We supply a big toy company that reopens our price every year, and they want a new gift item for children of six and up: a remote-control spider with eight moving legs, glowing red eyes and tunes, that blows visible water mist from its mouth. Plan on 100,000 sets a year, spider plus handset. The set may cost us 7 dollars without cells. They will ask for a few percent off every year after that, so I don't want anything in it that we'd regret paying for.

It lives on smooth indoor floors. It should scurry at 0.25 m/s or better on fresh cells, and a child must be able to back it out of a corner and send it off in a new direction within 1.2 m of floor. The handset has to work from 5 m. The spider runs on 4.5 V from ordinary household cells and should give half an hour of play with the mist on. One fill should be at least 5 ml of water, and that water must stay away from the cells and the electronics.

The carton leaves 320 by 320 mm for the spider and 110 mm of height. The set, with cells, should stay under 550 g because we pay freight on it. Children will grab it by the legs, so a short push of 10 N on a leg tip or a fang, in any direction, mustn't break anything. It has to pass IEC 62115 for electric toys, which among other things means cell covers that need a tool and screws that can't get lost.

## Design

**Rolling while the legs swing**

The first question is whether the legs carry the spider. I budget 360 g for it and 90 g for the handset, cells included, so the spider weighs 3.5 N. On four legs that is about 0.9 N each, and at 120 mm reach 0.1 N m at every hip, all the time. Each leg would also need a lifting motion. At 7 dollars that is out. The spider rolls on three wheels, and the legs swing with their tips 8.5 mm above the floor.

Steering could come from a motor for each rear wheel, or from a servo. Both add a motor and its driver. I use one motor and let the front wheel steer itself. It is pressed on an 18 mm pin that turns with it. One end of the pin sits in a narrow seat, the other in a wedge. Running ahead, the pin rolls to the straight end of the wedge; in reverse it rolls the other way until it is 12 degrees askew. With 82 mm between front wheel and axle the radius is 82 / tan 12° = 386 mm from the narrow seat, 396 from the middle. Out to the claws that sweeps about 1.10 m. Both rear wheels are fast on one axle, so only one gets a TPE tyre and the plain one slips in the curve. The price of this is that the spider turns only in reverse, and only one way.

**One motor for wheels and legs**

A 130-size brushed motor gives about 0.55 mN m at 7,500 rpm on 4.5 V. Three spur stages, 10:30, 10:36 and 10:37, make 40:1. The axle turns at 187 rpm, and 34 mm wheels give 0.33 m/s. At 73% efficiency the axle has 0.55 × 40 × 0.73 = 16 mN m, or 0.94 N at the rim, less what the legs take. Stopping after two stages would give over 1.2 m/s but only about 0.3 N, too little to move legs and body.

A child will hold a wheel. The stalled motor would put 2.7 × 40 × 0.73 = 79 mN m on the axle, so a sprung ratchet sits before the last stage. I expect it to slip at about 11 mN m, or 37 at the axle; that has to be measured. The legs branch off behind the same ratchet, so it covers them too.

The branch runs through two idlers to a crown wheel at the waist, which turns at 116 rpm. Under it are two opposite eccentrics of 1.4 mm throw. Each drives a flat slider, and each slider rocks four levers by 13 mm tails. 1.4 mm on 13 mm is about 6 degrees each way, less on the slanted end legs. Neighbours swing in opposite phase. The hubs of the second and third legs then pass 3.5 mm apart, which is as close as I want them.

**A child's hand on a leg**

10 N up or down at 120 mm is 1,200 N mm at the hip. It passes through an acetal lever into a 2.5 mm steel pin, held by a carrier plate below and a retaining plate above. Their grips lie 11.6 mm apart, so each sees about 100 N. The lever's stub is 6 by 6.7 mm, cored from below. Where the core begins the stress is 1,168 × 3.8 / 103 = 43 MPa, against a yield of about 65. Sideways, the tail carries 10 × 120 / 13 = 92 N. The belly's openings, 9.4 mm wide round the 6 mm stubs, stop a leg that swings too far, but they don't relieve the tail before that.

All eight legs are the same three ABS pieces: thigh, link and claw, located by pegs and cemented. Three moulds so make 24 pieces per spider. They are hollow and open downward, out of sight.

**Mist, and where the water goes**

Boiling off 0.1 ml a minute takes 2,260 × 0.1 / 60 = 3.8 W and makes something hot. A 16 mm piezo mesh disc makes cold mist from 1.5 W, so I take that. A cotton wick on a light spring feeds it. The disc sits between two silicone rings, each touching on one narrow bead, so that a small two-screw clamp can squeeze them.

The tank stands in the head, away from the cells and the main board, and its lid is welded on. Inside it is 21 by 32 by 9 mm, 6.0 ml before fittings. It fills from below through a neck, which a silicone plug closes. A 0.4 mm pinhole in the plug is the only vent. Surface tension holds 4 × 0.072 / 0.0004 = 720 Pa there, and a full tank gives about 360. The nozzle reaches back to the disc clamp, so drips run outward.

**Cells, board and leads**

Motor, disc, lamps and sound draw about 0.8 A in play, so half an hour takes 0.4 Ah. AAA cells have little more than that at such a drain. Three C cells would add about 125 g and break the mass limit. Three AA cells it is. Upright over the motor they would pass 110 mm, so they lie side by side under the back cover.

Each plus contact sits 0.75 mm behind plastic lips. A proper nub, at least 1 mm high, reaches it, and a reversed cell doesn't. Both cell covers have a captive M2.5 screw in a metal insert.

The link is infrared; radio would cover more than 5 m but costs more parts and approvals. The receiver looks up out of the crest on the head. From behind, the abdomen rises about 26 degrees above it and at 5 m hides any handset held below about 2.5 m, so there the signal has to come by reflection. The handset runs on two AA cells.

Five plugs of 2, 3, 4, 6 and 9 poles connect the board, so none fits another's socket. The leads to the head lie in open forks outside the plain wheel and above the leg plates, and no lead crosses a moving joint.

**Pieces and moulds**

At 100,000 sets nearly everything is injection moulded. Shells are ABS, about 1.8 mm thick, with draft. The belly's leg openings lean 3 degrees, so that the mould halves shut on each other without slides. Gears, sliders and levers are acetal, which runs dry on steel. Teeth are module 0.5, and the 10-tooth pinions are shifted outward against undercut. The eye lenses are polycarbonate. Shafts and pins are steel, mostly standard dowels.

**Putting it together**

Everything drops into the belly from above: speaker, switch, front wheel, carrier, four legs and a slider, four legs and the other slider, crank, retaining plate. The finished gearbox follows, then fangs, mist unit and board. Both top shells lie beside the belly while the leads are plugged in. Six screws from below close it, and the same six open it for repair. Cemented legs are replaced whole.

**Check against the brief**

- Carton: met. With the legs at full swing it is about 292 by 245 mm, and 91 mm high, inside 320 by 320 by 110.
- Mass under 550 g: to be weighed. The budget is 450 g, but the pieces add up to nearer 500.
- Speed: 0.33 m/s by calculation; to be tested with the legs' friction.
- Turning in 1.2 m: 1.10 m by geometry; to be tested, as it relies on one wheel slipping.
- Water: met, at 6.0 ml less about 0.3 for fittings, against 5. About 1.2 ml below the wick is never misted and is poured out.
- Visible mist, glowing eyes, tunes and dry electronics: to be tested. The driver's values must be confirmed with the disc that we buy.
- 4.5 V: met, as 3 × 1.5 V. Half an hour of play and 5 m of control: to be tested. The wick reaches about 4.5 ml, which lasts the half hour at up to 0.15 ml a minute; the disc's rate must be measured. If reflection fails from behind, the receiver must move up onto the abdomen.
- 10 N push: up or down, the lever is at 43 of 65 MPa, but its core's corners are drawn sharp there and need a radius before I call it strong enough; sideways pushes, pins, carrier, belly, joints and fangs are to be tested. It is for a short push only. I estimate that the carrier reaches its long-term limit a little above 8 N.
- IEC 62115: the captive screws are in; the rest is to be tested.
- Price: not costed. Parts, moulds and assembly must be priced against the 7 dollars and the yearly cuts before release. One motor, self-steering, eight like legs and infrared serve it.

Ground clearance is 3.5 mm, so the spider stays off thick rugs.

design.py (build123d, millimetres) builds the pieces and their assembly, and ends with product, the parts list, where each made piece names the folder of its shop programs. Its other words: bodies: what moves as one, the first standing still; joins: how the copies of a body hold; joints: a tree, each at 0 in the pose drawn; holds_by: the pair that keeps a setting, or hand, or load; loops: pins that close a linkage; couples: gears, screws, belts and cables; rolls: how it runs on the floor; cables: drawn only; order: each copy with the way it comes from, and how far; show: about six seconds of the product at work; along: threaded on before the wire is fixed; beside: lies by the product; yearly: how many are made in a year; spec: the ratings, loads, sizes and flows of such a product; drives: what moves each axis. Part 1 of 4:

FILE: design.py
"""Remote-control mist spider with its handset. The spider faces -y, its waist lies at y = 0."""
import math
from functools import cache

from build123d import *


SIDES = (1, -1)
WALL, THIN, DRAFT = 1.8, 1.6, 0.6  # shell wall, wall of inner pieces, least draft
SHUT_OFF = 3  # lean of an opening's edge, along which the mould's halves shut on each other
ROOT_R = 0.8  # inside corners between walls, half a wall
GAP = 0.15  # between mouldings that meet
PIN_ROOM = 0.2  # round a row of pins in a second moulding, whose spacing scatters by 0.16
PIN_SPARE = 0.6  # past the free end of an ISO 2338 pin, whose length may stray by 0.5
SCREW_D, SCREW_L, SCREW_HEAD = 2.3, 8, 4.4  # tapping screw
PILOT, CLEAR, BOSS, WELL_D = 1.8, 2.6, 4.8, 5  # its pilot hole, clearance hole, boss and head well
CEMENT_GAP = 0.04  # between faces that are cemented
LID_SCREW, LID_SCREW_L, LID_NECK_D, LID_NECK_L = 2.5, 8, 1.8, 4.8  # captive M2.5 screw with a necked shank, as IEC 62115 asks of a toy's cell cover
LID_LIP_D, LID_LIP = 2.1, 1.4  # the lip that keeps it in its lid
INSERT_D, INSERT_L, INSERT_BOSS = 3.5, 4, 7  # heat-set insert, drawn at its hole's size; its knurls, 3.9 across, melt into the boss

# Body. A dome is (middle y, half width, half length, height, fullness, how far its top leans ahead) about the seam.
SEAM_Z, BELLY_Z = 26, 7
FLOOR_Z = BELLY_Z + THIN
DOME_DRAFT = 1.7
ABDOMEN, HEAD = (55, 51, 60.5, 62, 2.35, 3.5), (-27, 35.5, 47, 43.5, 2.45, 0)
ABDOMEN_BOWL, HEAD_BOWL = (*ABDOMEN[:3], 21, 4, 0), (*HEAD[:3], 20.5, 5, 0)
RIM_WALL, LIP_IN, LIP_H = 2, 1.1, 1.4  # the belly's lip inside the abdomen
COLLAR_Y, COLLAR_LEAN, COLLAR_STEP = 8, 4, 0.6
ARCH_Y, ARCH_Z = 55, 22
ARCHES = [(37, 0.3, 66), (27, 0.7, 72), (17.5, 1.1, 84)]  # radius, rise at the seam, height of its dome
GROOVE_W, GROOVE_DEEP = 1.4, 0.6
WAIST = [(-21, 20), (21, 20), (19, 44), (11, 54), (-11, 54), (-19, 44)]  # doorway between head and abdomen, x and z
HEAD_TOWERS = [(s * 26, -31.8, 38) for s in SIDES]  # screw wells: x, y, top
ABDOMEN_TOWERS = [(s * x, y, top) for x, y, top in ((24, 11, 41), (31.5, 93.5, 35.5)) for s in SIDES]
TOWER_D, TOWER_SOCKET = 7, 1
STAR_POINTS, STAR_R, STAR_DEEP = 6, (3.5, 2.3), 0.7  # notches round the two screw wells of the head

# Underside
SKID_Z = 3.5
BLOCK = (-15.5, 15.5, -41.5, -8.5)
GEAR_BLISTER, AXLE_BLISTER, AXLE_BLISTER_Z = (-2.4, 21.4, 34, 68), (-20, 0, 48.5, 59.5), 5.5
WHEEL_OPENING = (22, 35.5, 18)  # from x, to x, half length
FILLER_Y, FLOOR_LAMP_Y = -57.1, -44.5
SWITCH_AT, SWITCH_BODY, SWITCH_LEVER, SWITCH_TRAVEL = (-21, 23.5), (6.9, 12.7, 8), (3, 4, 4), 4
SWITCH_PINS = (-4.7, 0, 4.7)
SPEAKER_Y, SPEAKER_D, SPEAKER_H, SPEAKER_LEDGE = 84.5, 28, 5, 1
GRILLE_RINGS, GRILLE_HOLE = (5.5, 10), 2.2
TIE_SLOT = (25.5, 83, 8, 3.5)

# Back cover, right half in plan
COVER = [(0, 18.5), (7.5, 18.5), (11.5, 14.5), (13, 11), (20, 11), (26.5, 16.5), (30, 25), (30, 80), (26, 87), (20, 92.5), (13.2, 92.5), (11, 88), (7.2, 91), (0, 91)]
WING_X, WINGS, COVER_RISE, COVER_SUNK = 12.6, (55, 50, 60.8, 64.5, 2.35, 3.5), 0.6, 0.6
SCALE_ENDS, SCALE_L, SCALE_TIP, SCALE_SWEEP, SCALE_TILT = (29, 45, 61, 77), 15, 6.5, 8, 6
KEY_W, KEY_L = 6, 5.5
COVER_SCREW_Y, COVER_EAR_D, COVER_EAR_Z, COVER_EAR_TOP = 16.5, 7.6, 72.3, 81
COVER_TAB, COVER_PIVOT = (5, 88.6, 93.4), (0, 93, 73)  # half width, from y, to y; where the cover tips

# Cells, IEC R6, and their contacts
CELL_D, CELL_L, CELL_PITCH = 14.3, 50.3, 14.8
WELL_Y, WELL_FLOOR = 53, 61
SCOOP_X, SCOOP_HALF, SCOOP_FLOOR = 28.8, 11, 3  # room for a fingertip beside each outer cell
WELL_WALL, SLOT_W, SLOT_LIP, SLOT_PLAY = 1.5, 0.4, 1, 0.2  # slot and lips let the shortest plus nub of IEC R6, 1 mm, reach its contact
STRIP, PLATE_HALF, PLATE_LOW, PLATE_HIGH = 0.3, 5.6, 7.2, 6
PIP_D, PIP_H = 3.2, 0.35  # the plus end bears on a rigid pip
CELL_SPRING, CELL_SPRING_L = (0.45, 4.9), 5.6  # the minus end bears on a coil, centred on a pip, with 2 mm of travel left
TAG_W, TAG_L, TAG_HOLE = 3, 5, 1.2
BARB_ROOM = 0.5  # to each side of a barb in its window
BARB_W, BARB_L, BARB_ROOT, BARB_ANGLE, BARB_R, BARB_GAP, BARB_OVERTRAVEL = 4.6, 6.5, -5.8, 6, 1.2, 0.6, 0.6
WELL_HALF = (CELL_L + PIP_H + CELL_SPRING_L) / 2 + STRIP
CELL_Z = WELL_FLOOR + PLATE_LOW

# Head
MASK_Y, MASK_LEAN, MASK_RAKE = -41, 1, 4
CREST = [(0, -70.5), (6.5, -68.5), (10.5, -63), (13.5, -52), (16, -40), (17.5, -25), (17, -10.5), (9, -5), (0, -2.5)]
CREST_RISE, CREST_RIDGE = 2.7, 2.5
CREST_TIP = [(0, 54.7), (6, 54.7), (8.6, 55.6), (10.6, 58), (12.6, 61.5), (40, 61.5)]  # its lower edge from the front, x and z
SENSOR_AT, SENSOR_TILT, SENSOR_HOLE = (0, -7, 69.8), 13, 3.3  # the receiver's lens stands out of this hole in the crest
SENSOR_BODY, SENSOR_LENS, SENSOR_SUNK, SENSOR_LEADS = (3, -4.7, 2.3, 3.2), 2, 1.3, (-2.2, 0, 2.2)  # half width, front, rear, depth; lens radius; wall over its face
MASK_SCREWS, MASK_SHELF_Z, MASK_SCREW_Z = [(s * 4.5, -48) for s in SIDES], 58, 57.95
MASK_TOP_Z = 66.5  # the mask's upper corners are cut flat under the crest, which leaves room for the gate's vestige
SNOUT = [(9.5, 8.2, -70.6, -72.8), (16, 9.5, -72.3, -75), (25, 10.2, -73.4, -76.2), (36, 10, -72.9, -75.6), (46, 9.6, -70.2, -72.8), (54.5, 9.2, -65.3, -67.6)]  # z, half width, y of edge, y of ridge
SNOUT_DEEP = 4
NOZZLE_Z, NOZZLE_D, NOZZLE_END_Y = 25, 12.5, -66.3
MOUTH_LAMP = (0, -69.4, 14.6)
JAW = [(3.4, 18), (8, 16.5), (8, 10.5), (4.6, 6.2), (3, 11.5)]
JAW_Y = (-70.5, -77.2)
# The eye's contours from its foot inward: x, z and rise over the head. Five points above, one behind, five below.
EYE = [
    [(12, 41.5, -.7), (13.6, 49, -.7), (17.8, 55, -.7), (24.5, 56, -.7), (34.5, 52.5, -.7), (38, 44, -.7), (39, 31.5, -.7), (33, 30.8, -.7), (27.5, 29.6, -.7), (21, 31, -.7), (14.8, 35.5, -.7)],
    [(14.2, 41.5, 1.9), (15.6, 48, 1.9), (19, 53.2, 1.9), (25, 54, 1.9), (32.6, 51.3, 1.9), (35, 44, 2), (37.4, 34, 3.3), (33.5, 33.2, 2.4), (28, 31.9, 1.9), (22, 33, 1.9), (16.5, 37, 1.9)],
    [(15.6, 41.3, 1.9), (17, 47, 1.9), (20, 51.6, 1.9), (25, 52.2, 1.9), (30.8, 50.2, 1.9), (32.8, 45, 1.7), (34.4, 38.4, 2.2), (31.4, 37.6, 2), (28, 34.6, 1.9), (22.5, 35, 1.9), (18, 38, 1.9)],
    [(16.5, 41.2, .4), (17.8, 46.6, .4), (20.5, 50.7, .4), (25, 51.2, .4), (29.4, 49.4, .4), (31.5, 45, .5), (32.6, 39.6, .5), (30.4, 38.6, .4), (27.6, 35.7, .4), (22.8, 35.9, .4), (18.6, 38.6, .4)],
    [(17.9, 41.2, 1.7), (19.8, 45.2, 2.1), (22.6, 48.6, 2.3), (26.6, 48.6, 2), (30, 46.8, 1.5), (30.8, 45, 1.2), (31, 42.6, 1.3), (29.6, 39.9, 1.6), (27, 37.9, 1.9), (23.2, 37.7, 1.9), (20, 39.2, 1.8)],
]
EYE_OPENING = [(19.3, 41.3), (21.3, 44.3), (24.2, 46.5), (27.3, 46.7), (29.7, 45.5), (30, 44.8), (30, 44), (28.8, 41), (26.5, 39.3), (23.5, 39.1), (21, 40)]
EYE_AT, EYE_LAMP_Y, LENS_RISE, LENS_BACK_Y = (24.8, 43), -48, 1.2, -44

# Fangs and legs, each in its own upright plane. A row is (x, z of the crease, z of the top, half width, height of the rounded edge).
FANG_AT, FANG_SPLAY = (15, -67), 24
FANG_ROOT = [(3.6, 20, 26.2, 3.8, 1), (6.3, 20.5, 27.9, 3.8, 1), (9, 21, 27.4, 3.8, 1)]
FANG_NECK = [(0.6, 20, 25.4, 2.6, 0.8), (19, 21, 26.4, 2.6, 0.8)]
FANG_BLADE = [(17, 21, 29.4, 3.5, 1), (22, 20, 27.4, 3.4, 1.1), (27, 16.5, 23.6, 3, 1.3), (32, 9, 17, 2.3, 1.6), (35.8, 0, 6.5, 1.4, 2)]
FANG_UNDER = [(-8, 13.5), (3, 15), (11, 17.6), (17, 18.7), (23, 17), (28, 12.5), (31.5, 7.2), (37, -4)]
FANG_TIP_Z = 7.2
FANG_TENON, FANG_TENON_HALF, FANG_TENON_Z = (-4.5, 2.4), 2.7, (15, 20.4)  # half width at its foot; cemented between two cheeks of the belly
FANG_EYE_X, FANG_PEG, FANG_CHEEK, FANG_CHEEK_Z = -2, 2.4, 1.5, 19.8
HIPS = [(19, -49.8, 35), (24, -39.1, 6), (25.6, -24.5, -9), (22.1, -10.4, -39)]  # x, y, degrees ahead of sideways
HUB, HUB_R, HUB_HALF = (24, 18), 6.2, 6
THIGH = [(17.4, 18), (18, 23.5), (36, 45), (36.6, 49.5), (44, 48), (48.6, 38.6), (45, 37), (39.5, 27), (34.5, 19.4)]
KNEE = [(49, 37.3), (36.2, 48.6), (36.5, 50.7), (53, 63.7)]
KNEE_BULGE, THIGH_HALF, KNEE_HALF = (57.3, 51), 4.8, 5.8
THIGH_HEEL = [(12, 40), (19.6, 40), (19.8, 23.9), (25, 23.9)]
THIGH_ROOF = [(20, 22.2), (38.1, 44.2), (38.6, 49.8), (52, 60.3), (62, 60.3)]
LINK = [(50, 52, 58.4, 3.95, 1.5), (56, 53, 60, 3.95, 1.5), (63, 53, 59.3, 3.95, 1.5), (70, 52, 57.5, 3.95, 1.5), (78.2, 49, 54.4, 3.95, 1.5)]
LINK_UNDER = [(41, 40.5), (50, 39), (56, 39.9), (63, 41.3), (70, 42), (78, 42), (90, 40)]
LINK_DIMPLE = (60, 3.2)
CLAW = [(78.4, 46, 62, 5.9, 2), (86, 42.3, 57.1, 5.85, 2.1), (94, 37, 50.5, 5.55, 2.3), (102, 29.8, 42.1, 4.95, 2.5), (109, 21.3, 32.6, 4.1, 2.8), (115, 12, 22, 3.1, 3), (120.6, 1, 7.6, 1.9, 3)]
CLAW_UNDER = [(72, 40.8), (78.5, 39), (90, 34.5), (100, 27.5), (108, 18), (114.5, 8.5), (123, -6)]
CLAW_TIP_Z, CLAW_BEVEL = 8.5, [(78.2, 53), (81.6, 62)]
LEG_PEG, PEG_PLAY, LEG_PEG_L = 2.4, 0.1, 5.5  # pegs that locate the cemented joints
KNEE_PEG, CLAW_PEG, TONGUE_HALF, CLAW_TONGUE_HALF, TONGUE_H = (46.5, 49), (84, 48), 2.85, 2.6, 12
LEG_SCREW_X, LEG_SCREW_L = 27.5, 14  # from below, deep in the hub

# Leg linkage
CARRIER_Z, LEVER_Z, RETAINER_Z = 13.8, (17.2, 23.9), 24.1
CARRIER_T, RETAINER_T, RETAINER_SCREW_L = 3.2, 2.4, 10  # the two plates take the moment of a leg through its steel pin
CARRIER_TOP, RETAINER_TOP = CARRIER_Z + CARRIER_T, RETAINER_Z + RETAINER_T
CARRIER_SCREW_L, CARRIER_SCREW_Z = 6, 15.2  # their heads are sunk under the levers
PIN_D, PIN_BOSS, PIN_LAND, HIP_PIN_L, HIP_PIN_Z, PIN_PLAY, RUN_PLAY = 2.5, 5.2, 2.8, 14, 12.5, 0.1, 0.15
LEVER_HUB, STUB_HALF, STUB_END, STUB_ROOM = 6.6, 3, 33, 1.7
TAIL, KNUCKLE, NECK, TAIL_FLARE = 13, 4.8, (2.8, 2.05), 6.2  # a tail ends in a round knuckle; neck: how far from it, half width
TAIL_Z = ((LEVER_Z[0], 20.7), (21.3, LEVER_Z[1]))  # each tail lies in the plane of its slider
SLIDER_Z, SLIDER_T, SPINE_HALF, SLIDER_NOSE, LUG, NOTCH_MOUTH, YOKE_SIDE, YOKE_BAR, SLIDER_FILLET = (18.3, 21.15), 2.7, 6.5, -48.8, 4.2, 1.8, 3, 3.8, 1.2
GUIDES_Y, CRANK_Y, THROW, ECCENTRICS, LEG_SWING = (-42, -15.5), 0, 1.4, (7.4, 13.2), 6.5
CARRIER_SCREWS = [(s * x, y) for x, y in ((18, -31.8), (13, -2)) for s in SIDES]
CARRIER_PINS = [(s * 17.5, -43.5) for s in SIDES]
CARRIER = [(0, -49.6), (15.6, -49.6), (16.6, -54.4), (21, -54.4), (28, -41), (28, -36.5), (23.6, -35.5), (21.8, -33.4), (21.8, -30.2), (23.6, -28.1), (29.4, -27.2), (29.4, -22), (25.4, -7.4), (19.5, -6.6)]
CARRIER_TAIL, RETAINER_TAIL = [(16, 2), (0, 4.5)], [(18.8, -11.6), (0, -11.6)]

# Front wheel, fast on a pin that rolls along its seats: askew when the spider backs, straight when it runs ahead
CASTER_AT, CASTER_D, CASTER_W, CASTER_HUB = (2, -28), 18, 5, 10
CASTER_PIN_L, CASTER_PIVOT_X, CASTER_SKEW, CASTER_END_ROOM = 18, 10, 12, 0.35  # the longest pin still swings between the ends of its seats
CASTER_SLOT = [(-3.4, -17), (5.4, -17), (5.6, -28), (8, -38.4), (-1.2, -39.4), (-1.6, -30)]

# Gear train; its places are y and z, its faces x
MODULE, PRESSURE, PINION_SHIFT, BACKLASH, CROWN_PLAY = 0.5, 20, 0.3, 0.06, 0.05
PINION, FIRST_WHEEL, CLUTCH_WHEEL, AXLE_WHEEL, IDLER, LAST_WHEEL, LAST_PINION, CROWN = 10, 30, 36, 37, 40, 20, 12, 36
SHAFT_D, SHAFT_PLAY, SHAFT_GRIP, SHAFT_X, SHAFT_L = 2, 0.15, 0.06, 2, 16
SEAT_PLAY, SEAT_SLOT = 0.05, 0.4  # of the two shafts that locate the tray; how much longer than wide the far one's seat is
SEAT_CAP = 0.9  # the wall behind a shaft's seat in the tray
CLUTCH_SHAFT_X, CLUTCH_SHAFT_L = -1.4, 20
ABS_GRIP, TYRE_GRIP = 0.02, 0.7  # ABS bears less of a press than acetal does; the tyre is stretched on
WHEEL_HUB_X, WHEEL_SEAT_X, END_PLAY = 19.8, 25, 0.2
AXLE_D, AXLE_END_D, AXLE_L, WHEEL_D, RIM_D, TYRE_X = 2.5, 2, 64, 34, 29, (26, 33)
CASE_X, CASE_WALL = (0, 1.6, 17.4, 19), 1.4
MOTOR_PINION_X, FIRST_X, CLUTCH_X, TRAIN_X = (3.5, 8.5), (5.5, 8), (8.9, 11), (12.5, 15.5)
GATE_RING, GATE_LUG = 3.6, 1.4  # a loose gear's three gates stand at this radius, outside the boss that its hub runs on; width of their lugs
COLLAR_X, DOG_D, DOG_H, DOGS, CLUTCH_SPRING = (1.9, 4.1), 7, 0.6, 6, (0.35, 4.4)
CROWN_Z, CROWN_RING, CRANK_TOP, CRANK_PIN_Z, CRANK_PIN_L = 26.9, (8.9, 10.4), 27.6, 15.2, 14
NOSE_CUT = (12.2, 27.8)  # the case clears the crown: reach from the crank, height
EAR_Z = (16.7, 18.7)
CASE_FEET = [(-11, SWITCH_AT[1]), (-5, 64.5), (23.5, SWITCH_AT[1])]
MOTOR_D, MOTOR_FLATS, MOTOR_L, MOTOR_CAP, MOTOR_BOSS, MOTOR_SHAFT_L, MOTOR_TABS = 20.1, 15.1, 25, 5, 6.1, 9, 6.6  # size 130
STRAP_REACH, SHELF_X = 10.4, -18.5


def polar(start, length, angle):
    return start[0] + length * math.cos(math.radians(angle)), start[1] + length * math.sin(math.radians(angle))


def bearing(a, b):
    return math.degrees(math.atan2(b[1] - a[1], b[0] - a[0]))


def shift(teeth):
    return PINION_SHIFT if teeth < 17 else 0


def centres(a, b):
    return MODULE * ((a + b) / 2 + shift(a) + shift(b))


def reach_both(a, to_a, b, to_b):
    span = math.dist(a, b)
    return polar(a, to_a, bearing(a, b) - math.degrees(math.acos((to_a ** 2 + span ** 2 - to_b ** 2) / (2 * to_a * span))))


AXLE_AT = (54, WHEEL_D / 2)
CLUTCH_AT = polar(AXLE_AT, centres(AXLE_WHEEL, PINION), 155)
FIRST_AT = polar(CLUTCH_AT, centres(CLUTCH_WHEEL, PINION), 86)
MOTOR_AT = polar(FIRST_AT, centres(FIRST_WHEEL, PINION), 66)
LAST_AT = (CRANK_Y, CROWN_Z + MODULE * (LAST_PINION / 2 + PINION_SHIFT) + CROWN_PLAY)
IDLER_AT = polar(CLUTCH_AT, centres(IDLER, PINION), 175)
FRONT_IDLER_AT = reach_both(IDLER_AT, centres(IDLER, IDLER), LAST_AT, centres(IDLER, LAST_WHEEL))
STRAP_SCREWS = [(MOTOR_AT[0] + s * STRAP_REACH, MOTOR_AT[1]) for s in SIDES]
CASE_SCREWS = [(64.5, 30), (29, 42), (-3.5, 39), (15, 19.4)]
CASE = [(AXLE_AT, 11.8), (CASE_SCREWS[0], 3.4), (STRAP_SCREWS[0], 4.4), (MOTOR_AT, 7.5), (FRONT_IDLER_AT, 12.6), (CASE_SCREWS[2], 3.4), (LAST_AT, 7.6), (IDLER_AT, 12.6)]

# Mist unit
TANK_Y, TANK_HALF, TANK_Z, TANK_WALL, TANK_R = (-62.5, -52), 12, (15, 50), 1.5, 4
NECK_D, FILLER_D, PLUG_D, PLUG_STEM = 9, 6.5, 11.5, 7.3
VENT_D = 0.4  # a pinhole in the plug, the tank's only vent: it lets air out as the plug goes in, and in as the water goes
WELD_RIDGE, WELD_FLASH = 0.35, 0.85  # the lid's energy director; how far its melt runs into the gap round the tongue
DISC_D, DISC_BORE, DISC_T = 16, 8, 0.7
SEAL_D, SEAL_BORE, SEAL_ROOM, SEAL_SQUEEZE = 18.6, 12, 2.4, 0.25
SEAL_LAND, BEAD_D, BEAD_FOOT, BEAD_TIP = 0.85, 14, 0.8, 0.3  # a ring's thickness beside its bead; the bead's circle and widths
CLAMP_D, CLAMP_T, CLAMP_EAR, CLAMP_SCREW_X = 21.6, 1.3, 1.4, 13.3
WICK_D, WICK_L, WICK_SPRING = 5, 6.5, (0.3, 4.4)
DISC_Y = TANK_Y[0] - SEAL_ROOM / 2
LAMP_D, LAMP_FLANGE, LAMP_H, LAMP_LEAD, LAMP_PITCH = 3, 3.8, 5.2, 2, 2.5  # T-1 lamp with cropped leads

# Main board
BOARD_AT, BOARD_SIZE, BOARD_T = (0, 85.5, 17), (50, 31), 1.6
BOARD_SCREWS, BOARD_PINS = [(s * 21, 7) for s in SIDES], [(s * 22.5, -13) for s in SIDES]
BOARD_HOLES, LEAD_HOLE = (2.7, 2.1), 1  # for screws and for pins; for a wire
SOCKET_PITCH, SOCKET_HOLE, SOCKET_H, PLUG_H = 2, 0.75, 6, 8  # JST PH
SOCKETS = {"Cells": (13.5, 12, 2), "Motor": (-19.5, -5.6, 3), "Mist": (12, -11.6, 4), "Belly": (-8.5, 12, 6), "Head": (-9.5, -11.6, 9)}  # x, y, poles: no plug fits another's socket
WIRE_D, THIN_WIRE_D, WIRE_PITCH = 1.2, 0.8, 0.85  # 26 and 30 AWG
FORK_SLOT, FORK_PRONG = 4.4, 1.6  # the leads are pressed into open forks
BELLY_FORKS, RETAINER_FORK, HEAD_FORK, WELL_FORK = [(-40.5, y, 22) for y in (64, 44)], (-13, -16, 32), (-13, -20, 50), (-CELL_PITCH, 68, 56.5)  # where the leads lie in them

# Handset, about the middle of its keys, nose toward +y
HANDSET_AT, HANDSET_TURN = (3, -260, 0), 39
HANDSET = [(0, 29), (12, 26.7), (22, 20.5), (28, 11), (30, 2), (29, -7), (26, -16), (22.5, -24), (20.6, -33), (21, -42), (23, -52), (24, -61), (22.5, -68), (18, -72.5), (10, -74.2), (0, -74.4)]
HANDSET_SEAM, HANDSET_TOP = 14, 25
HANDSET_FRONT = [(HANDSET_SEAM, 0), (18, 0.4), (21.5, 1.5), (24, 3.3), (HANDSET_TOP, 4.8)]  # z, how far inside the outline
HANDSET_BACK = [(0, 3.4), (1.5, 2.1), (4.5, 0.9), (9, 0.3), (HANDSET_SEAM, 0)]
BAND, BAND_END = [(15.5, 0.3), (21.2, 0.45)], (-57, -49)  # the band that steps out round head and waist: z and inset; where it runs out, outside and inside
DIAL_R, DIAL_RISE = (19.6, 24.6), 1.5
KEYS, KEY_RING, KEY_D, MUSIC_KEY_D, KEY_TOP = 7, 12.3, 7.2, 12, 28
KEY_PLACES = [(0, 0)] + [polar((0, 0), KEY_RING, 90 + k * 360 / KEYS) for k in range(KEYS)]
PANEL = [(0, -14), (15, -15), (14.3, -26), (14.3, -38), (16.5, -50), (17.6, -60), (15, -66.5), (8, -68.4), (0, -68.6)]
SPINE = [(0, -15), (12, -18), (8.5, -26), (6.5, -35), (8.6, -46), (9.6, -54), (7, -62), (5.8, -66), (5.4, -69.5), (0, -70)]
PANEL_RISE, SPINE_RISE = 0.5, 1
DIAMONDS, BADGE = [(-28, 4.6, 6.2), (-35.5, 4, 5.6), (-43, 3.6, 5)], (-54, 14.5, 9)
FOOT, SIDE_GROOVES, HANDSET_GROOVE_R = (11, -76, -69.5), (0, -13, -27), 29.3
NOSE_Y, NOSE_D = (26, 33.4), (11, 7.2)
EMITTER_Y, EMITTER_D, EMITTER_FLANGE, EMITTER_H = 26.6, 5, 5.8, 8.6  # T-1 3/4
HANDSET_SCREWS = [(s * x, y) for x, y in ((20.5, 12), (14, -57)) for s in SIDES]
HANDSET_WELL_Y, HANDSET_CELL_Z = -12.5, 9
DOOR, DOOR_T, DOOR_SCREW_Y, DOOR_EAR_Z = (16.4, -48, 19), 1.7, 22, 7.2
DOOR_TAB_L, DOOR_TAB_Z = 2, (THIN + 0.25, THIN + 1, THIN + 1.5)  # the tab that hooks behind the shell: its underside, tip and top
DOOR_DIP = (6.5, 11, 0.5)  # for a fingernail, behind the door: half width, length, depth
PAD_BOARD = [(0, 18.5), (13, 18.5), (16, 7), (24.5, 3), (24.5, -8), (17, -16), (16.5, -33), (0, -33)]
PAD_BOARD_Z, PAD_BOARD_T, PAD_BOARD_SCREWS, TACT_H = 18.6, 1.2, [(s * 21, -3) for s in SIDES], 1.5
PAD_LEADS = {"plus": (-7.4, -30.5), "minus": (7.4, -30.5), "anode": (9, 16.6), "cathode": (-9, 16.6)}
MAT_D, MAT_WEB = 35, 0.7


# ---------------------------------------------------------------- shapes that several pieces use

def tan(angle):
    return math.tan(math.radians(angle))


def both(half):
    """A whole outline from its right half, which starts and ends on the centre line."""
    return [*half, *[(-x, y) for x, y in half[-2:0:-1]]]


def whole(half):
    """As both(), without corners in straight runs across the centre line."""
    points = both(half)
    return [p for k, p in enumerate(points) if p[0] or p[1] != points[k - 1][1]]


def inset(points, by):
    """An outline moved inward."""
    way = math.copysign(1, sum(a[0] * b[1] - b[0] * a[1] for a, b in zip(points, points[1:] + points[:1])))
    moved = []
    for before, p, after in zip(points[-1:] + points[:-1], points, points[1:] + points[:1]):
        u, v = (Vector(*p) - Vector(*before)).normalized(), (Vector(*after) - Vector(*p)).normalized()
        step = (u + v) * (way * by / (1 + u.dot(v)))
        moved.append((p[0] - step.Y, p[1] + step.X))
    return moved


def brick(x0, x1, y0, y1, z0, z1):
    return Solid.make_box(x1 - x0, y1 - y0, z1 - z0, Plane((x0, y0, z0)))


def above(z):
    return brick(-150, 150, -150, 150, z, 150)


def below(z):
    return brick(-150, 150, -150, 150, -50, z)


def peg(root, tip, d, draft=DRAFT):
    """A round post or core pin, d across at its tip and wider toward its root."""
    way = Vector(tip) - Vector(root)
    plane = Plane(root, z_dir=way)
    return Solid.make_cone(d / 2 + way.length * tan(draft), d / 2, way.length, plane) if draft else Solid.make_cylinder(d / 2, way.length, plane)


def post(at, root, tip, d, draft=DRAFT):
    return peg((*at[:2], root), (*at[:2], tip), d, draft)


def stud(at, root, tip, d, draft=DRAFT):
    """A post along x, at y and z."""
    return peg((root, *at), (tip, *at), d, draft)


def pilot(start, end):
    """The cored hole for a tapping screw, which narrows from start to end."""
    return peg(start, end, PILOT + 0.1 - 2 * math.dist(start, end) * tan(DRAFT))


def mouth(at, face, inward, d, deep=0.4):
    """The lead-in of an upright hole of diameter d."""
    return post(at, face - inward * 0.1, face + inward * (deep + 0.1), d - 0.2, 45)


def pointed(at, root, tip, d, lead=0.4, draft=0):
    """An upright pin with a lead-in at its tip."""
    way = math.copysign(1, tip - root)
    return post(at, root, tip - way * lead, d, draft).fuse(post(at, tip - way * lead, tip, d - 2 * lead * tan(30), 30))


def prism(points, root, tip, draft=DRAFT, plane=Plane.XY):
    """A polygon drawn from root to tip along the plane's normal, narrowing by its draft."""
    ends = [(root, points), (tip, inset(points, abs(tip - root) * tan(draft)))]
    return Solid.make_loft([Wire.make_polygon([plane.from_local_coords((*p, z)) for p in outline]) for z, outline in ends], ruled=True)


def pad(x0, x1, y0, y1, root, tip, draft=DRAFT, r=0, plane=Plane.XY):
    """A rectangle drawn from root to tip, narrowing by its draft, with corners of radius r."""
    if not r:
        return prism([(x0, y0), (x1, y0), (x1, y1), (x0, y1)], root, tip, draft, plane)
    with BuildPart() as part:
        for z, less in ((root, 0), (tip, abs(tip - root) * tan(draft))):
            with BuildSketch(plane.offset(z)):
                with Locations(((x0 + x1) / 2, (y0 + y1) / 2)):
                    RectangleRounded(x1 - x0 - 2 * less, y1 - y0 - 2 * less, r - less)
        loft(ruled=True)
    return part.part


def fork(at, root, slot=FORK_SLOT, deep=5.6, thick=1.8):
    """A rib that stands on z = root, with an open slot for leads that run along y through at"""
    x, y, z = at
    way, half = math.copysign(1, z - root), slot / 2 + FORK_PRONG
    tip = z + way * deep / 2
    return pad(x - half, x + half, y - thick / 2, y + thick / 2, root, tip).cut(pad(x - slot / 2, x + slot / 2, y - 2, y + 2, tip + way, tip - way * deep))


def smooth(points, z):
    return Wire([Edge.make_spline([Vector(*p, z) for p in points], periodic=True, parameters=list(range(len(points) + 1)))])


def turned(profile):
    """A solid of revolution about z from (radius, z) corners; a third number rounds its corner."""
    with BuildPart() as part:
        with BuildSketch(Plane.XZ) as section:
            Polygon(*[corner[:2] for corner in profile], align=None)
            for r, z, radius in (corner for corner in profile if len(corner) == 3):
                fillet(section.vertices().sort_by_distance((r, z, 0))[0], radius)
        revolve(axis=Axis.Z)
    return part.part


def rounded(shape, way, radius, along=None):
    """A shape with the edges of its farthest face in that way rounded: all, or those that run along an axis."""
    with BuildPart() as part:
        add(shape)
        edges = part.faces().sort_by(Axis((0, 0, 0), way))[-1].edges()
        fillet([e for e in edges if not along or abs(e.tangent_at(0.5).dot(along.direction)) > 0.9], radius)
    return part.part


def girth(form, off, h):
    """How wide a dome is at h above the seam, as a share of its width there."""
    _, a, _, c, n, _ = form
    return (1 - min(max(h, 0) / (c + off), 1) ** n) ** (1 / n) * (1 - h * tan(DOME_DRAFT) / a)


def middle(form, h):
    return form[0] - form[5] * (h / form[3]) ** 2


@cache
def dome(form, off=0, way=1):
    """The smooth body of head or abdomen, grown by off; way -1 turns it down into a bowl. It runs 3 past the seam."""
    y, a, b, c, n, _ = form
    turns = [math.radians(t) for t in range(8, 89, 8)]
    heights = [-3] + [(c + off) * math.sin(t) / (math.cos(t) ** n + math.sin(t) ** n) ** (1 / n) for t in turns]
    ring = [polar((0, 0), 1, 22.5 * k - math.copysign(90, y)) for k in range(16)]
    return Solid.make_loft([smooth([(u * (a + off) * girth(form, off, h), middle(form, h) + v * (b + off) * girth(form, off, h)) for u, v in ring], SEAM_Z + way * h) for h in heights])


def dome_z(form, x, y, off=0):
    """The height of a dome over a place."""
    low, high = 0, form[3] + off
    while high - low > 0.001:
        h = (low + high) / 2
        low, high = (h, high) if girth(form, off, h) > math.hypot(x / (form[1] + off), (y - middle(form, h)) / (form[2] + off)) else (low, h)
    return SEAM_Z + low


def oval(form, off, z0, z1):
    with BuildPart() as part:
        with BuildSketch(Plane.XY.offset(z0)):
            with Locations((0, form[0])):
                Ellipse(form[1] + off, form[2] + off)
        extrude(amount=z1 - z0)
    return part.part


def mirrored(shape):
    return shape.mirror(Plane.YZ)


FRONT = Plane((0, 0, 0), x_dir=(1, 0, 0), z_dir=(0, -1, 0))  # x and z, drawn toward -y


def limb(rows, less=0.0, drop=14):
    """A leg's section, lofted along x; less gives the channel inside it. Sides and ends lean for a pull along z."""
    wires = []
    for k, (x, crease, top, half, edge) in enumerate(rows):
        near = rows[max(k - 1, 0)], rows[min(k + 1, len(rows) - 1)]
        top -= less * math.hypot(1, (near[1][2] - near[0][2]) / (near[1][0] - near[0][0]))
        half, crease = half - less, min(crease, top - edge - 1)
        shoulder = half - (top - crease) * tan(1 if less else 3) * min(1, half / 4)
        lean = tan(1) * {0: 1, len(rows) - 1: -1}.get(k, 0)
        at = lambda y, z: Vector(x + lean * (z - crease + 7), y, z)
        right = [(half + drop * tan(0.8), crease - drop), (half, crease), (shoulder, top - edge), (shoulder * 0.97, top), (shoulder * 0.45, top)]
        a, b = [at(y, z) for y, z in right], [at(-y, z) for y, z in right]
        line, bend = Edge.make_line, Edge.make_bezier
        wires.append(Wire([line(b[0], a[0]), line(a[0], a[1]), line(a[1], a[2]), bend(a[2], a[3], a[4]), line(a[4], b[4]), bend(b[4], b[3], b[2]), line(b[2], b[1]), line(b[1], b[0])]))
    return Solid.make_loft(wires)


def under(points, lift=0.0):
    """All that lies under a curve in a limb's plane."""
    points = [(x, z + lift) for x, z in points]
    with BuildPart() as part:
        with BuildSketch(Plane.XZ):
            with BuildLine():
                Spline(*points)
                Polyline(points[-1], (points[-1][0], -40), (points[0][0], -40), points[0])
            make_face()
        extrude(amount=30, both=True)
    return part.part


def sideways(points, half=20):
    """A polygon in a limb's plane, drawn right through it."""
    return prism(points, -half, half, 0, FRONT)


# ---------------------------------------------------------------- legs and fangs

def roofed(half, roof, radius=0):
    """A slot in a thigh, open downward, under a roof whose corners with the side walls are rounded"""
    with BuildPart() as slot:
        add(pad(10, 64, -half, half, 0, 66))
        add(sideways([(roof[0][0], 0), *roof, (roof[-1][0], 0)]), mode=Mode.INTERSECT)
        if radius:
            fillet([e for e in slot.edges() if abs(e.center().Y) > 1 and min(v.Z for v in e.vertices()) > 1], radius)
    return slot.part


def thigh_channel():
    """The room in a thigh, open downward, with the boss for its screw and the rib and peg for the link"""
    (x, z), seat = KNEE_PEG, LEVER_Z[1]
    round_tongue = TONGUE_HALF + CEMENT_GAP + (z - TONGUE_H) * tan(DRAFT)  # both walls lean as the link does, a cement gap off it
    round_cheeks = LINK[0][3] + CEMENT_GAP + LINK[0][1] * tan(DRAFT) + 0.04
    with BuildPart() as part:
        add([roofed(round_tongue, THIGH_ROOF, ROOT_R), roofed(round_cheeks, THIGH_ROOF, ROOT_R) & pad(LINK[0][0] - 0.8, 66, -9, 9, -1, 66)])
        add(roofed(round_tongue, THIGH_HEEL))  # square over the lever's corners
        add([pad(x - 1.5, x + 1.5, -6, 6, z + 12, z), pointed((x, 0), z + 1, z - LEG_PEG_L, LEG_PEG)], mode=Mode.SUBTRACT)
        add([post((LEG_SCREW_X, 0), seat + 14, seat, BOSS), pad(LEG_SCREW_X - 0.8, LEG_SCREW_X + 0.8, -6, 6, seat + 14, seat)], mode=Mode.SUBTRACT)
        add(pad(STUB_END - 1.5, STUB_END + 0.3, -6, 6, seat + 17, seat), mode=Mode.SUBTRACT)  # the lever bears here and on the roof's heel, to each side of the screw
        add(pilot((LEG_SCREW_X, 0, seat - 0.1), (LEG_SCREW_X, 0, LEVER_Z[0] + LEG_SCREW_L + 0.6)))
    return part.part


@cache
def thigh_body():
    with BuildSketch(Plane.XZ) as shank:
        with BuildLine():
            Polyline(*THIGH)
            ThreePointArc(THIGH[-1], (29.5, 13.6), polar(HUB, 6.7, 270))
            ThreePointArc(polar(HUB, 6.7, 270), polar(HUB, 6.7, 225), THIGH[0])
        make_face()
    with BuildSketch(Plane.XZ) as knee:
        with BuildLine():
            Polyline(*KNEE)
            ThreePointArc(KNEE[-1], KNEE_BULGE, KNEE[0])
        make_face()
    with BuildPart() as half:
        for sketch, wide, bevel in ((shank, THIGH_HALF, 0.9), (knee, KNEE_HALF, 0.6)):
            extrude(sketch.sketch, wide, dir=(0, -1, 0), taper=2)
            chamfer(half.faces().sort_by(Axis.Y)[0].edges(), bevel)
        add(peg((HUB[0], -3.5, HUB[1]), (HUB[0], -HUB_HALF, HUB[1]), 2 * HUB_R - 1.2, 12))
        add(peg((HUB[0], -HUB_HALF - 0.1, HUB[1]), (HUB[0], -HUB_HALF + 0.4, HUB[1]), 2 * HUB_R - 4.6, 55), mode=Mode.SUBTRACT)
        mirror(about=Plane.XZ)
    return half.part


def make_thigh():
    with BuildPart() as thigh:
        add(thigh_body())
        add(thigh_channel(), mode=Mode.SUBTRACT)
    return thigh.part


def link_channel(less=WALL - 0.3):
    return limb([(LINK[0][0] + less + 0.4, *LINK[0][1:]), *LINK[1:-1], (LINK[-1][0] - less - 0.4, *LINK[-1][1:])], less, 18)


def claw_tongue(x0, x1, more=0.0, over=0.0):
    """The link's tongue in the claw, or the room for it; its sides lean as a shut-off must"""
    half, top = CLAW_TONGUE_HALF + more - over * tan(SHUT_OFF), CLAW_PEG[1]
    return pad(x0, x1, -half, half, top + over, top - TONGUE_H, -SHUT_OFF)


def make_link():
    with BuildPart() as link:
        add(limb(LINK, drop=16))
        add([pad(KNEE_PEG[0] - 3, KNEE_PEG[0] + 4.5, -TONGUE_HALF, TONGUE_HALF, KNEE_PEG[1] - TONGUE_H, KNEE_PEG[1]), claw_tongue(CLAW_PEG[0] - 7, CLAW_PEG[0] + 2.8)])  # tongues
        for x, z in (KNEE_PEG, CLAW_PEG):
            add([post((x, 0), z + 1, z - LEG_PEG_L - 0.3, LEG_PEG + PEG_PLAY, 0), mouth((x, 0), z, -1, LEG_PEG + PEG_PLAY, 0.3), post((x, 0), z - 14, z - LEG_PEG_L - 1.5, LEG_PEG)], mode=Mode.SUBTRACT)
        add([pad(*sorted((x + way * 2.8, x + way * 10)), -1.4, 1.4, 36, z - 1.5) for (x, z), way in ((KNEE_PEG, 1), (CLAW_PEG, -1))], mode=Mode.SUBTRACT)
        add([link_channel(), under(LINK_UNDER)], mode=Mode.SUBTRACT)
        add(post((LINK_DIMPLE[0], 0), 60.4, 59.2, LINK_DIMPLE[1] - 1.4, 50), mode=Mode.SUBTRACT)
    return link.part


def claw_channel(less=WALL - 0.2):
    return limb([(CLAW[0][0] + less + 1.2, CLAW[0][1], CLAW[0][2] - 1.8, *CLAW[0][3:]), *CLAW[1:-1]], less, 20)


def claw_doorway(more=0.0):
    return claw_tongue(CLAW[0][0] - 15, CLAW[0][0] + 4, CEMENT_GAP + more, GAP + more)


def make_claw():
    (x0, z0), (x1, z1) = CLAW_BEVEL
    x, z = CLAW_PEG
    with BuildPart() as claw:
        add(limb(CLAW))
        add(sideways([(x0, z0), (x1, z1), (x1, z1 + 5), (x0 - 3, z1 + 5), (x0 - 3, z0)]), mode=Mode.SUBTRACT)
        add(claw_channel().cut(pad(x - 1.4, x + 1.4, -8, 8, z + 14, z)), mode=Mode.SUBTRACT)
        add([claw_doorway().cut(brick(x - 1.9, 200, -9, 9, 0, 99)), under(CLAW_UNDER), below(CLAW_TIP_Z)], mode=Mode.SUBTRACT)
        add(pointed((x, 0), z + 1, z - LEG_PEG_L, LEG_PEG))
    return claw.part


def fang_channel(less=1.3):
    return limb([(2.4, *FANG_NECK[0][1:]), (11, 20.5, 25.8, 2.6, 0.8), (20, 20, 26.2, 2.7, 0.8), (26, 16, 24.2, 2.7, 0.8), (31, 10, 18.4, 2.2, 0.8)], less, 12)


def doorway(x0, x1, half, sill):
    """An opening in the belly's wall, sized at its sill; its sides lean as a shut-off must"""
    return pad(x0, x1, -half, half, sill, SEAM_Z + 2, -SHUT_OFF)


def fang_doorway(gap=CEMENT_GAP):
    return doorway(FANG_TENON[0] - 1, FANG_ROOT[-1][0], FANG_TENON_HALF + gap, FANG_TENON_Z[0])


def behind_shoulder():
    """All that lies behind the shoulder of the fang's tenon, which leans as a shut-off must"""
    x, z = FANG_TENON[1], FANG_TENON_Z[1]
    return sideways([(-20, 0), (x + z * tan(SHUT_OFF), 0), (x, z), (-20, z)])


def fang_tenon():
    """The fang's root, which tapers down into its opening in the belly"""
    return pad(FANG_TENON[0], 9, -9, 9, FANG_TENON_Z[1], FANG_TENON_Z[0] - 1, 1) & behind_shoulder() & fang_doorway(0)


def make_fang():
    eye, foot = (FANG_EYE_X, 0), FANG_TENON_Z[0]
    with BuildPart() as fang:
        add([limb(FANG_ROOT), limb(FANG_NECK), limb(FANG_BLADE)])
        add(sideways([(16.6, 25), (20, 30), (15, 31)]).cut(brick(0, 17.15, -2.7, 2.7, 0, 26.6)), mode=Mode.SUBTRACT)
        add([under(FANG_UNDER), brick(-9, 3, -9, 9, 0, foot)], mode=Mode.SUBTRACT)
        add(fang_tenon())
        add([fang_channel(), below(FANG_TIP_Z), post(eye, 10, 25, FANG_PEG + PEG_PLAY, 0), mouth(eye, foot, 1, FANG_PEG + PEG_PLAY, 0.3)], mode=Mode.SUBTRACT)
    return fang.part


LEG_PLACES = {f"{name} leg {k + 1}": Location((s * x, y, 0), (0, 0, -ahead if s > 0 else 180 + ahead)) for s, name in ((1, "left"), (-1, "right")) for k, (x, y, ahead) in enumerate(HIPS)}
FANG_PLACES = [Location((s * FANG_AT[0], FANG_AT[1], 0), (0, 0, s * FANG_SPLAY - 90)) for s in SIDES]


def on(place, *point):
    """A point of a placed piece."""
    return tuple((place * Pos(*point)).position)


# ---------------------------------------------------------------- head

def face_y(x, z, off):
    """Where the front of the head lies; beyond its outline, just behind the mask."""
    room = girth(HEAD, off, z - SEAM_Z) ** 2 - (x / (HEAD[1] + off)) ** 2
    return min(HEAD[0] - (HEAD[2] + off) * math.sqrt(max(room, 0)), MASK_Y + 5)


def eye_wire(points):
    points = [Vector(p) for p in points]
    runs = points[:5], points[4:7], points[6:] + points[:1]
    return Wire([Edge.make_spline(run, parameters=list(range(len(run)))) for run in runs])


def eye_outline(size):
    return [(EYE_AT[0] + (x - EYE_AT[0]) * size, EYE_AT[1] + (z - EYE_AT[1]) * size) for x, z in EYE_OPENING]


def eye_tunnel(size):
    """The eye's opening, drawn along y, a little wider behind."""
    return Solid.make_loft([eye_wire([(x, y, z) for x, z in eye_outline(size + more)]) for y, more in ((-70, -0.03), (-38, 0.07))], ruled=True)


def eye_surround():
    """Brow, cheek, socket and lids of the left eye."""
    rings = [[(x, MASK_Y + 10, z) for x, z, _ in EYE[0]]]
    rings += [[(x, face_y(x, z, off), z) for x, z, off in ring] for ring in EYE]
    rings += [[(x, face_y(x, z, 0.3), z) for x, z in eye_outline(0.7)], [(x, MASK_Y + 1, z) for x, z in eye_outline(0.6)]]
    return Solid.make_loft([eye_wire(ring) for ring in rings], ruled=True)


def snout(less=0.0):
    """The ridged band from the crest to the jaws; less gives the room behind it."""
    wires = []
    for k, (z, half, edge, ridge) in enumerate(SNOUT):
        way = {0: 1, len(SNOUT) - 1: -1}.get(k, 0)
        back = edge + SNOUT_DEEP + 3 * less + max(z - SEAM_Z, 0) / 8
        right = [(0, ridge + less * 1.1), (half - less, edge + less), (half - less + (back - edge) * tan(3), back)]
        wires.append(Wire.make_polygon([(x, y, z + way * (less * (1 if way > 0 else 1.6) - (y - ridge) * tan(2))) for x, y in right + [(-x, y) for x, y in right[:0:-1]]]))
    return Solid.make_loft(wires)


def behind_mask(gap=0.0):
    """All that lies behind the seam between mask and head, which leans ahead at the top."""
    seam = [(MASK_Y - gap - (z - EYE_AT[1]) * tan(MASK_LEAN), z) for z in (99, -10)]
    return prism([*seam, (60, -10), (60, 99)], -60, 60, 0, Plane.YZ)


def mask_rim():
    """All that lies under the mask's lower edge, which rises toward the snout."""
    rise = 40 * tan(MASK_RAKE)
    return prism([(MASK_Y + 1, SEAM_Z + GAP), (MASK_Y - 39, SEAM_Z + GAP + rise), (MASK_Y - 39, 0), (MASK_Y + 1, 0)], -60, 60, 0, Plane.YZ)


def over_mask():
    """All that lies over the flats of the mask's upper corners, which fall toward the snout"""
    return pad(-14, 14, MASK_TOP_Z, 80, -MASK_Y, 55, -SHUT_OFF, plane=FRONT)


def jaw(side):
    tip = [(5.4 + (x - 5.4) * 0.35, 13 + (z - 13) * 0.5) for x, z in JAW]
    return Solid.make_loft([Wire.make_polygon([(side * x, y, z) for x, z in outline]) for y, outline in zip(JAW_Y, (JAW, tip))], ruled=True)


def make_face_mask():
    front, lamp = (0, -80, NOZZLE_Z), MOUTH_LAMP
    bosses = lambda y: [peg((0, y, NOZZLE_Z), (0, NOZZLE_END_Y, NOZZLE_Z), NOZZLE_D + 1.6, 2), peg((0, y + 0.6, lamp[2]), (0, lamp[1] - 1, lamp[2]), LAMP_D + 2.2)]
    with BuildPart() as mask:
        add(dome(HEAD))
        add([eye_surround(), mirrored(eye_surround())])
        add([mask_rim(), behind_mask(GAP)], mode=Mode.SUBTRACT)
        add([snout(), *[jaw(s) for s in SIDES]])
        add(dome(HEAD, -WALL).cut(below(SEAM_Z - 1)), mode=Mode.SUBTRACT)
        add(snout(THIN).cut(*bosses(front[1])), mode=Mode.SUBTRACT)
        add([eye_tunnel(1), mirrored(eye_tunnel(1))], mode=Mode.SUBTRACT)
        add(bosses(SNOUT[2][2] + 0.6))
        add([peg(front, (0, NOZZLE_END_Y + 1, NOZZLE_Z), NOZZLE_D - 1.6, 5), peg((0, -80, lamp[2]), lamp, LAMP_D + 0.1, 0)], mode=Mode.SUBTRACT)
        add(pad(-8.4, 8.4, MASK_SHELF_Z + THIN + 1, 80, -MASK_Y - 1, 52, 2, plane=FRONT), mode=Mode.SUBTRACT)  # under the crest
        add(over_mask(), mode=Mode.SUBTRACT)
        add(pad(-8.6, 8.6, MASK_SHELF_Z - 0.2, MASK_SHELF_Z + THIN, 64, 44.5, 0.55, plane=FRONT) & dome(HEAD, -WALL / 2))
        add([pad(x - CLEAR / 2 - 0.1, x + CLEAR / 2 + 0.1, MASK_SHELF_Z - 1, MASK_SHELF_Z + 2.2, 43, CLEAR / 2 - y, 1, plane=FRONT) for x, y in MASK_SCREWS], mode=Mode.SUBTRACT)
    return mask.part

def make_left_lens():
    x, z = EYE_AT
    with BuildPart() as lens:
        add(dome(HEAD, LENS_RISE) & eye_tunnel(0.97))
        add(dome(HEAD, -WALL - 0.08) & eye_tunnel(1.3))  # flange
        add([dome(HEAD, -WALL - 1.1), brick(0, 60, LENS_BACK_Y, 0, 0, 99)], mode=Mode.SUBTRACT)
        add(peg((x, -62, z), (x, EYE_LAMP_Y - 1, z), LAMP_D + 2) & dome(HEAD, -WALL - 0.6))  # lamp socket
        add(peg((x, EYE_LAMP_Y + 4, z), (x, EYE_LAMP_Y - LAMP_H - 0.3, z), LAMP_D + 0.1, 0), mode=Mode.SUBTRACT)
        add(peg((x, EYE_LAMP_Y + 6, z), (x, EYE_LAMP_Y - 1, z), LAMP_FLANGE + 0.3), mode=Mode.SUBTRACT)
    return lens.part


def make_right_lens():
    with BuildPart() as lens:
        add(make_left_lens())
        mirror(about=Plane.YZ, mode=Mode.REPLACE)
    return lens.part


def crest_outline(less=0.0):
    """The crest in plan, drawn upward with its draft."""
    wires = []
    for z, more in ((50, -1.4), (76, 0.4)):
        points = [Vector(*p, z) for p in inset(both(CREST), less + more)]
        wires.append(Wire([Edge.make_spline(run, parameters=list(range(len(run)))) for run in (points[:7], points[6:9], points[8:11], points[10:] + points[:1])]))
    return Solid.make_loft(wires, ruled=True)


def crest_tip(lift=0.0):
    """All that lies under the crest's rounded tip."""
    edge = [(x, z + lift) for x, z in CREST_TIP[1:]]
    return prism([(-40, 20), (40, 20), *edge[::-1], *[(-x, z) for x, z in edge]], 56, 90, 0, FRONT)


def tower_post(form, tower):
    """The screw post of a top shell, which stands in the belly's tower"""
    return post(tower, 90, tower[2] - TOWER_SOCKET, BOSS - 0.3) & dome(form, -WALL / 2)


def tower_pilot(form, tower):
    foot = tower[2] - TOWER_SOCKET
    return pilot((*tower[:2], foot - 0.1), (*tower[:2], min(dome_z(form, *tower[:2], -WALL) - 2.5, foot + 16)))


RECEIVER_PLACE = Location(SENSOR_AT, (-SENSOR_TILT, 0, 0)) * Pos(0, 0, -SENSOR_SUNK)


def sensor_hole(more=0.0):
    return RECEIVER_PLACE * post((0, 0), -0.1, SENSOR_SUNK + 0.6, SENSOR_HOLE + more - 1.2 * tan(24), 24)


def receiver_pocket():
    """Upright walls and a roof that slopes as the crest does, with a way out for the leads"""
    half, front, rear, deep = SENSOR_BODY
    y0, y1 = on(RECEIVER_PLACE, 0, front, -deep)[1], on(RECEIVER_PLACE, 0, rear, 0)[1]
    body, leads = pad(-half - 0.2, half + 0.2, y0 - 0.25, y1 + 0.35, 60, 75), pad(-half, half, y0 - 4, y0 + 1, 60, 75)
    return [body & (RECEIVER_PLACE * below(0)), leads & (RECEIVER_PLACE * below(-1.5))]


def make_head_top():
    with BuildPart() as crest:
        add(Pos(-CREST_RIDGE, 0, 0) * dome(HEAD, CREST_RISE) & crest_outline())
        add([brick(-60, 0, -99, 60, 0, 99), crest_tip(), below(54)], mode=Mode.SUBTRACT)
        mirror(about=Plane.YZ)
        add(dome(HEAD, GAP).cut(behind_mask()), mode=Mode.SUBTRACT)  # the tongue lies over the mask
    with BuildPart() as top:
        add(dome(HEAD) & behind_mask().cut(below(SEAM_Z)))
        add(crest.part)
        add([dome(HEAD, -WALL), dome(ABDOMEN, GAP - COLLAR_STEP)], mode=Mode.SUBTRACT)
        add(dome(HEAD, 0.3) & prism([(-13, MASK_Y + 2), (13, MASK_Y + 2), (14.5, -25), (13.5, -14), (-13.5, -14), (-14.5, -25)], 60, 75, 3), mode=Mode.SUBTRACT)
        add([tower_post(HEAD, t) for t in HEAD_TOWERS])
        add([post(p, 72, MASK_SHELF_Z + THIN - 0.15, BOSS) & dome(HEAD, 1) for p in MASK_SCREWS])
        add(fork(HEAD_FORK, 71, thick=1.5) & dome(HEAD, 0.8))
        add([*receiver_pocket(), sensor_hole()], mode=Mode.SUBTRACT)
        add([tower_pilot(HEAD, t) for t in HEAD_TOWERS] + [pilot((*p, MASK_SHELF_Z + 1), (*p, MASK_SHELF_Z + SCREW_L + 0.6)) for p in MASK_SCREWS], mode=Mode.SUBTRACT)
    return top.part


# ---------------------------------------------------------------- abdomen

def barb_window(x, end):
    """Through a well's floor and up its end wall to the edge that a barb catches under; it widens toward the floor"""
    top, wires = PLATE_LOW + BARB_ROOT + BARB_L + 0.1 + BARB_OVERTRAVEL, []
    for z in (-WELL_WALL - 0.5, top):
        lean = (top - z) * tan(SHUT_OFF)
        half, near, far = BARB_W / 2 + BARB_ROOM + lean, WELL_HALF - 0.05 - lean, WELL_HALF + WELL_WALL + 1.1 + (top - z) * tan(DRAFT)
        wires.append(Wire.make_polygon([(x + u, end * v, z) for u, v in ((-half, near), (half, near), (half, far), (-half, far))]))
    return Solid.make_loft(wires, ruled=True)


def cell_well(contacts, width, deep):
    """The room for cells and contacts, floor on z = 0, cells along y. contacts: (middle x, cells spanned, end)."""
    inner, top = WELL_HALF - SLOT_W - SLOT_LIP, PLATE_LOW + PLATE_HIGH
    grow = lambda z: z * tan(DRAFT)
    with BuildPart() as well:
        add(rounded(pad(-width / 2 - grow(deep), width / 2 + grow(deep), -inner - grow(deep), inner + grow(deep), deep, 0), (0, 0, -1), ROOT_R, Axis.Y))
        for x, cells, end in contacts:  # T-slots, with a slit for the tag or a window for the barb
            half = PLATE_HALF + (cells - 1) * CELL_PITCH / 2
            for wide, y0 in ((half + SLOT_PLAY, WELL_HALF - SLOT_W), (half - 1.2, inner - 1)):
                a, b = sorted((end * (y0 - grow(deep)), end * (WELL_HALF + grow(deep))))
                add(pad(x - wide - grow(deep), x + wide + grow(deep), a, b, deep, 0))
            if cells == 1:
                a, b = sorted((end * (WELL_HALF - 1), end * WELL_HALF))
                add(pad(x - TAG_W / 2 - 0.3, x + TAG_W / 2 + 0.3, a, b, 0, -WELL_WALL - 0.5, 0))
            else:
                add(barb_window(x, end))
        if deep > top + 3:
            add(pad(-width / 2 - grow(deep) - 0.2, width / 2 + grow(deep) + 0.2, -WELL_HALF - grow(deep) - 0.2, WELL_HALF + grow(deep) + 0.2, deep, top))
        for k in range(1, round(width / CELL_PITCH)):  # ribs between the cells
            x = (k - round(width / CELL_PITCH) / 2) * CELL_PITCH
            add(pad(x - 0.7, x + 0.7, -18, 18, -1, 3.5, 2), mode=Mode.SUBTRACT)
    return well.part


SPIDER_CONTACTS = [(-CELL_PITCH, 1, -1), (-CELL_PITCH / 2, 2, 1), (CELL_PITCH / 2, 2, -1), (CELL_PITCH, 1, 1)]
HANDSET_CONTACTS = [(CELL_PITCH / 2, 1, -1), (-CELL_PITCH / 2, 1, -1), (0, 2, 1)]


def scoops(wall=0.0):
    """The hollow across the spider's well, in which a fingertip gets under an outer cell"""
    x, y = SCOOP_X + wall + 0.1, SCOOP_HALF + wall
    return pad(-x, x, WELL_Y - y, WELL_Y + y, 95, WELL_FLOOR + SCOOP_FLOOR - wall, r=5 + wall)


def well_box(wall):
    """The outside of the spider's cell well"""
    x, y = 1.5 * CELL_PITCH + wall + 0.6, WELL_HALF + wall + 0.5
    return pad(-x, x, WELL_Y - y, WELL_Y + y, 95, WELL_FLOOR - wall).fuse(scoops(wall))


def cover_outline(grow=0.0):
    """The back cover in plan, wider above."""
    return prism(inset(whole(COVER), -grow - 0.15), 95, 62, 0.55)


def insert_boss(at, seat, way):
    """The boss behind a lid's seat"""
    return post(at, seat, seat + way * (INSERT_L + 1.2), INSERT_BOSS)


def insert_hole(at, seat, way):
    return [post(at, seat - way, seat + way * INSERT_L, INSERT_D - 0.05, 0), post(at, seat, seat + way * (INSERT_L + 2), LID_SCREW + 0.3, 0)]


def lid_ear(at, root, seat):
    return post(at, root, seat, COVER_EAR_D - 0.8, 2.5)


def captive_bore(at, seat, way):
    """Through a lid's ear: the head's well, the lip round the screw's neck, and room for its thread to back out of the insert"""
    head = seat + way * LID_NECK_L
    return [post(at, head + way * 9, head, WELL_D + 0.3), post(at, seat - way, head + way, LID_LIP_D, 0), post(at, seat - way, head - way * LID_LIP, LID_SCREW + 0.4)]


def rear_groove(form, way):
    """The line down the middle of the tail."""
    return prism([(0, 84), (GROOVE_W / 2 + 0.1, 84.1), (GROOVE_W / 2 + 0.1, 125), (-GROOVE_W / 2 - 0.1, 125), (-GROOVE_W / 2 - 0.1, 84.1)], SEAM_Z + way * 62, SEAM_Z - way * 1, 0).cut(dome(form, -GROOVE_DEEP + 0.1, way))


def make_abdomen_top():
    ear = (0, COVER_SCREW_Y)
    behind_collar = prism([(COLLAR_Y, SEAM_Z - 4), (130, SEAM_Z - 4), (130, 99), (COLLAR_Y + 77 * tan(COLLAR_LEAN), 99)], -60, 60, 0, Plane.YZ)
    with BuildPart() as top:
        add(dome(ABDOMEN) & behind_collar)
        add(dome(ABDOMEN, -COLLAR_STEP).cut(behind_collar))
        for radius, rise, high in ARCHES:
            arch = dome((*ABDOMEN[:3], high, *ABDOMEN[4:]), rise)
            add([arch & stud((ARCH_Y, ARCH_Z), s * 34, s * 54, 2 * radius - 12, 30) for s in SIDES])
        add(below(SEAM_Z), mode=Mode.SUBTRACT)
        add(cover_outline(0.3).cut(dome(ABDOMEN, -COVER_SUNK - 0.05)), mode=Mode.SUBTRACT)
        add(rear_groove(ABDOMEN, 1), mode=Mode.SUBTRACT)
        add(dome(ABDOMEN, -WALL - 0.1).cut(well_box(WELL_WALL), post(ear, 90, COVER_EAR_Z - THIN, COVER_EAR_D + 2.8), insert_boss(ear, COVER_EAR_Z, -1)), mode=Mode.SUBTRACT)
        add([oval(ABDOMEN, GAP - LIP_IN, SEAM_Z - 1, SEAM_Z + LIP_H + 0.2) & brick(-60, 60, COLLAR_Y + 4, 130, 0, 99), prism(WAIST, -9, 10, 0, FRONT)], mode=Mode.SUBTRACT)
        add([Pos(0, WELL_Y, WELL_FLOOR) * cell_well(SPIDER_CONTACTS, 3 * CELL_PITCH + 0.4, 33), scoops().cut(brick(-CELL_PITCH, CELL_PITCH, 0, 99, 0, 99))], mode=Mode.SUBTRACT)
        add(fork(WELL_FORK, WELL_FLOOR - 1, WIRE_D + 0.1, 4, 1.5))
        add([post(ear, 90, COVER_EAR_Z, COVER_EAR_D + 0.5), *insert_hole(ear, COVER_EAR_Z, -1)], mode=Mode.SUBTRACT)
        add(pad(-COVER_TAB[0] - 0.7, COVER_TAB[0] + 0.7, COVER_TAB[1] - 3.5, COVER[-1][1] + 0.35, 90, 70), mode=Mode.SUBTRACT)
        add([tower_post(ABDOMEN, t) for t in ABDOMEN_TOWERS])
        add([tower_pilot(ABDOMEN, t) for t in ABDOMEN_TOWERS], mode=Mode.SUBTRACT)
    return top.part
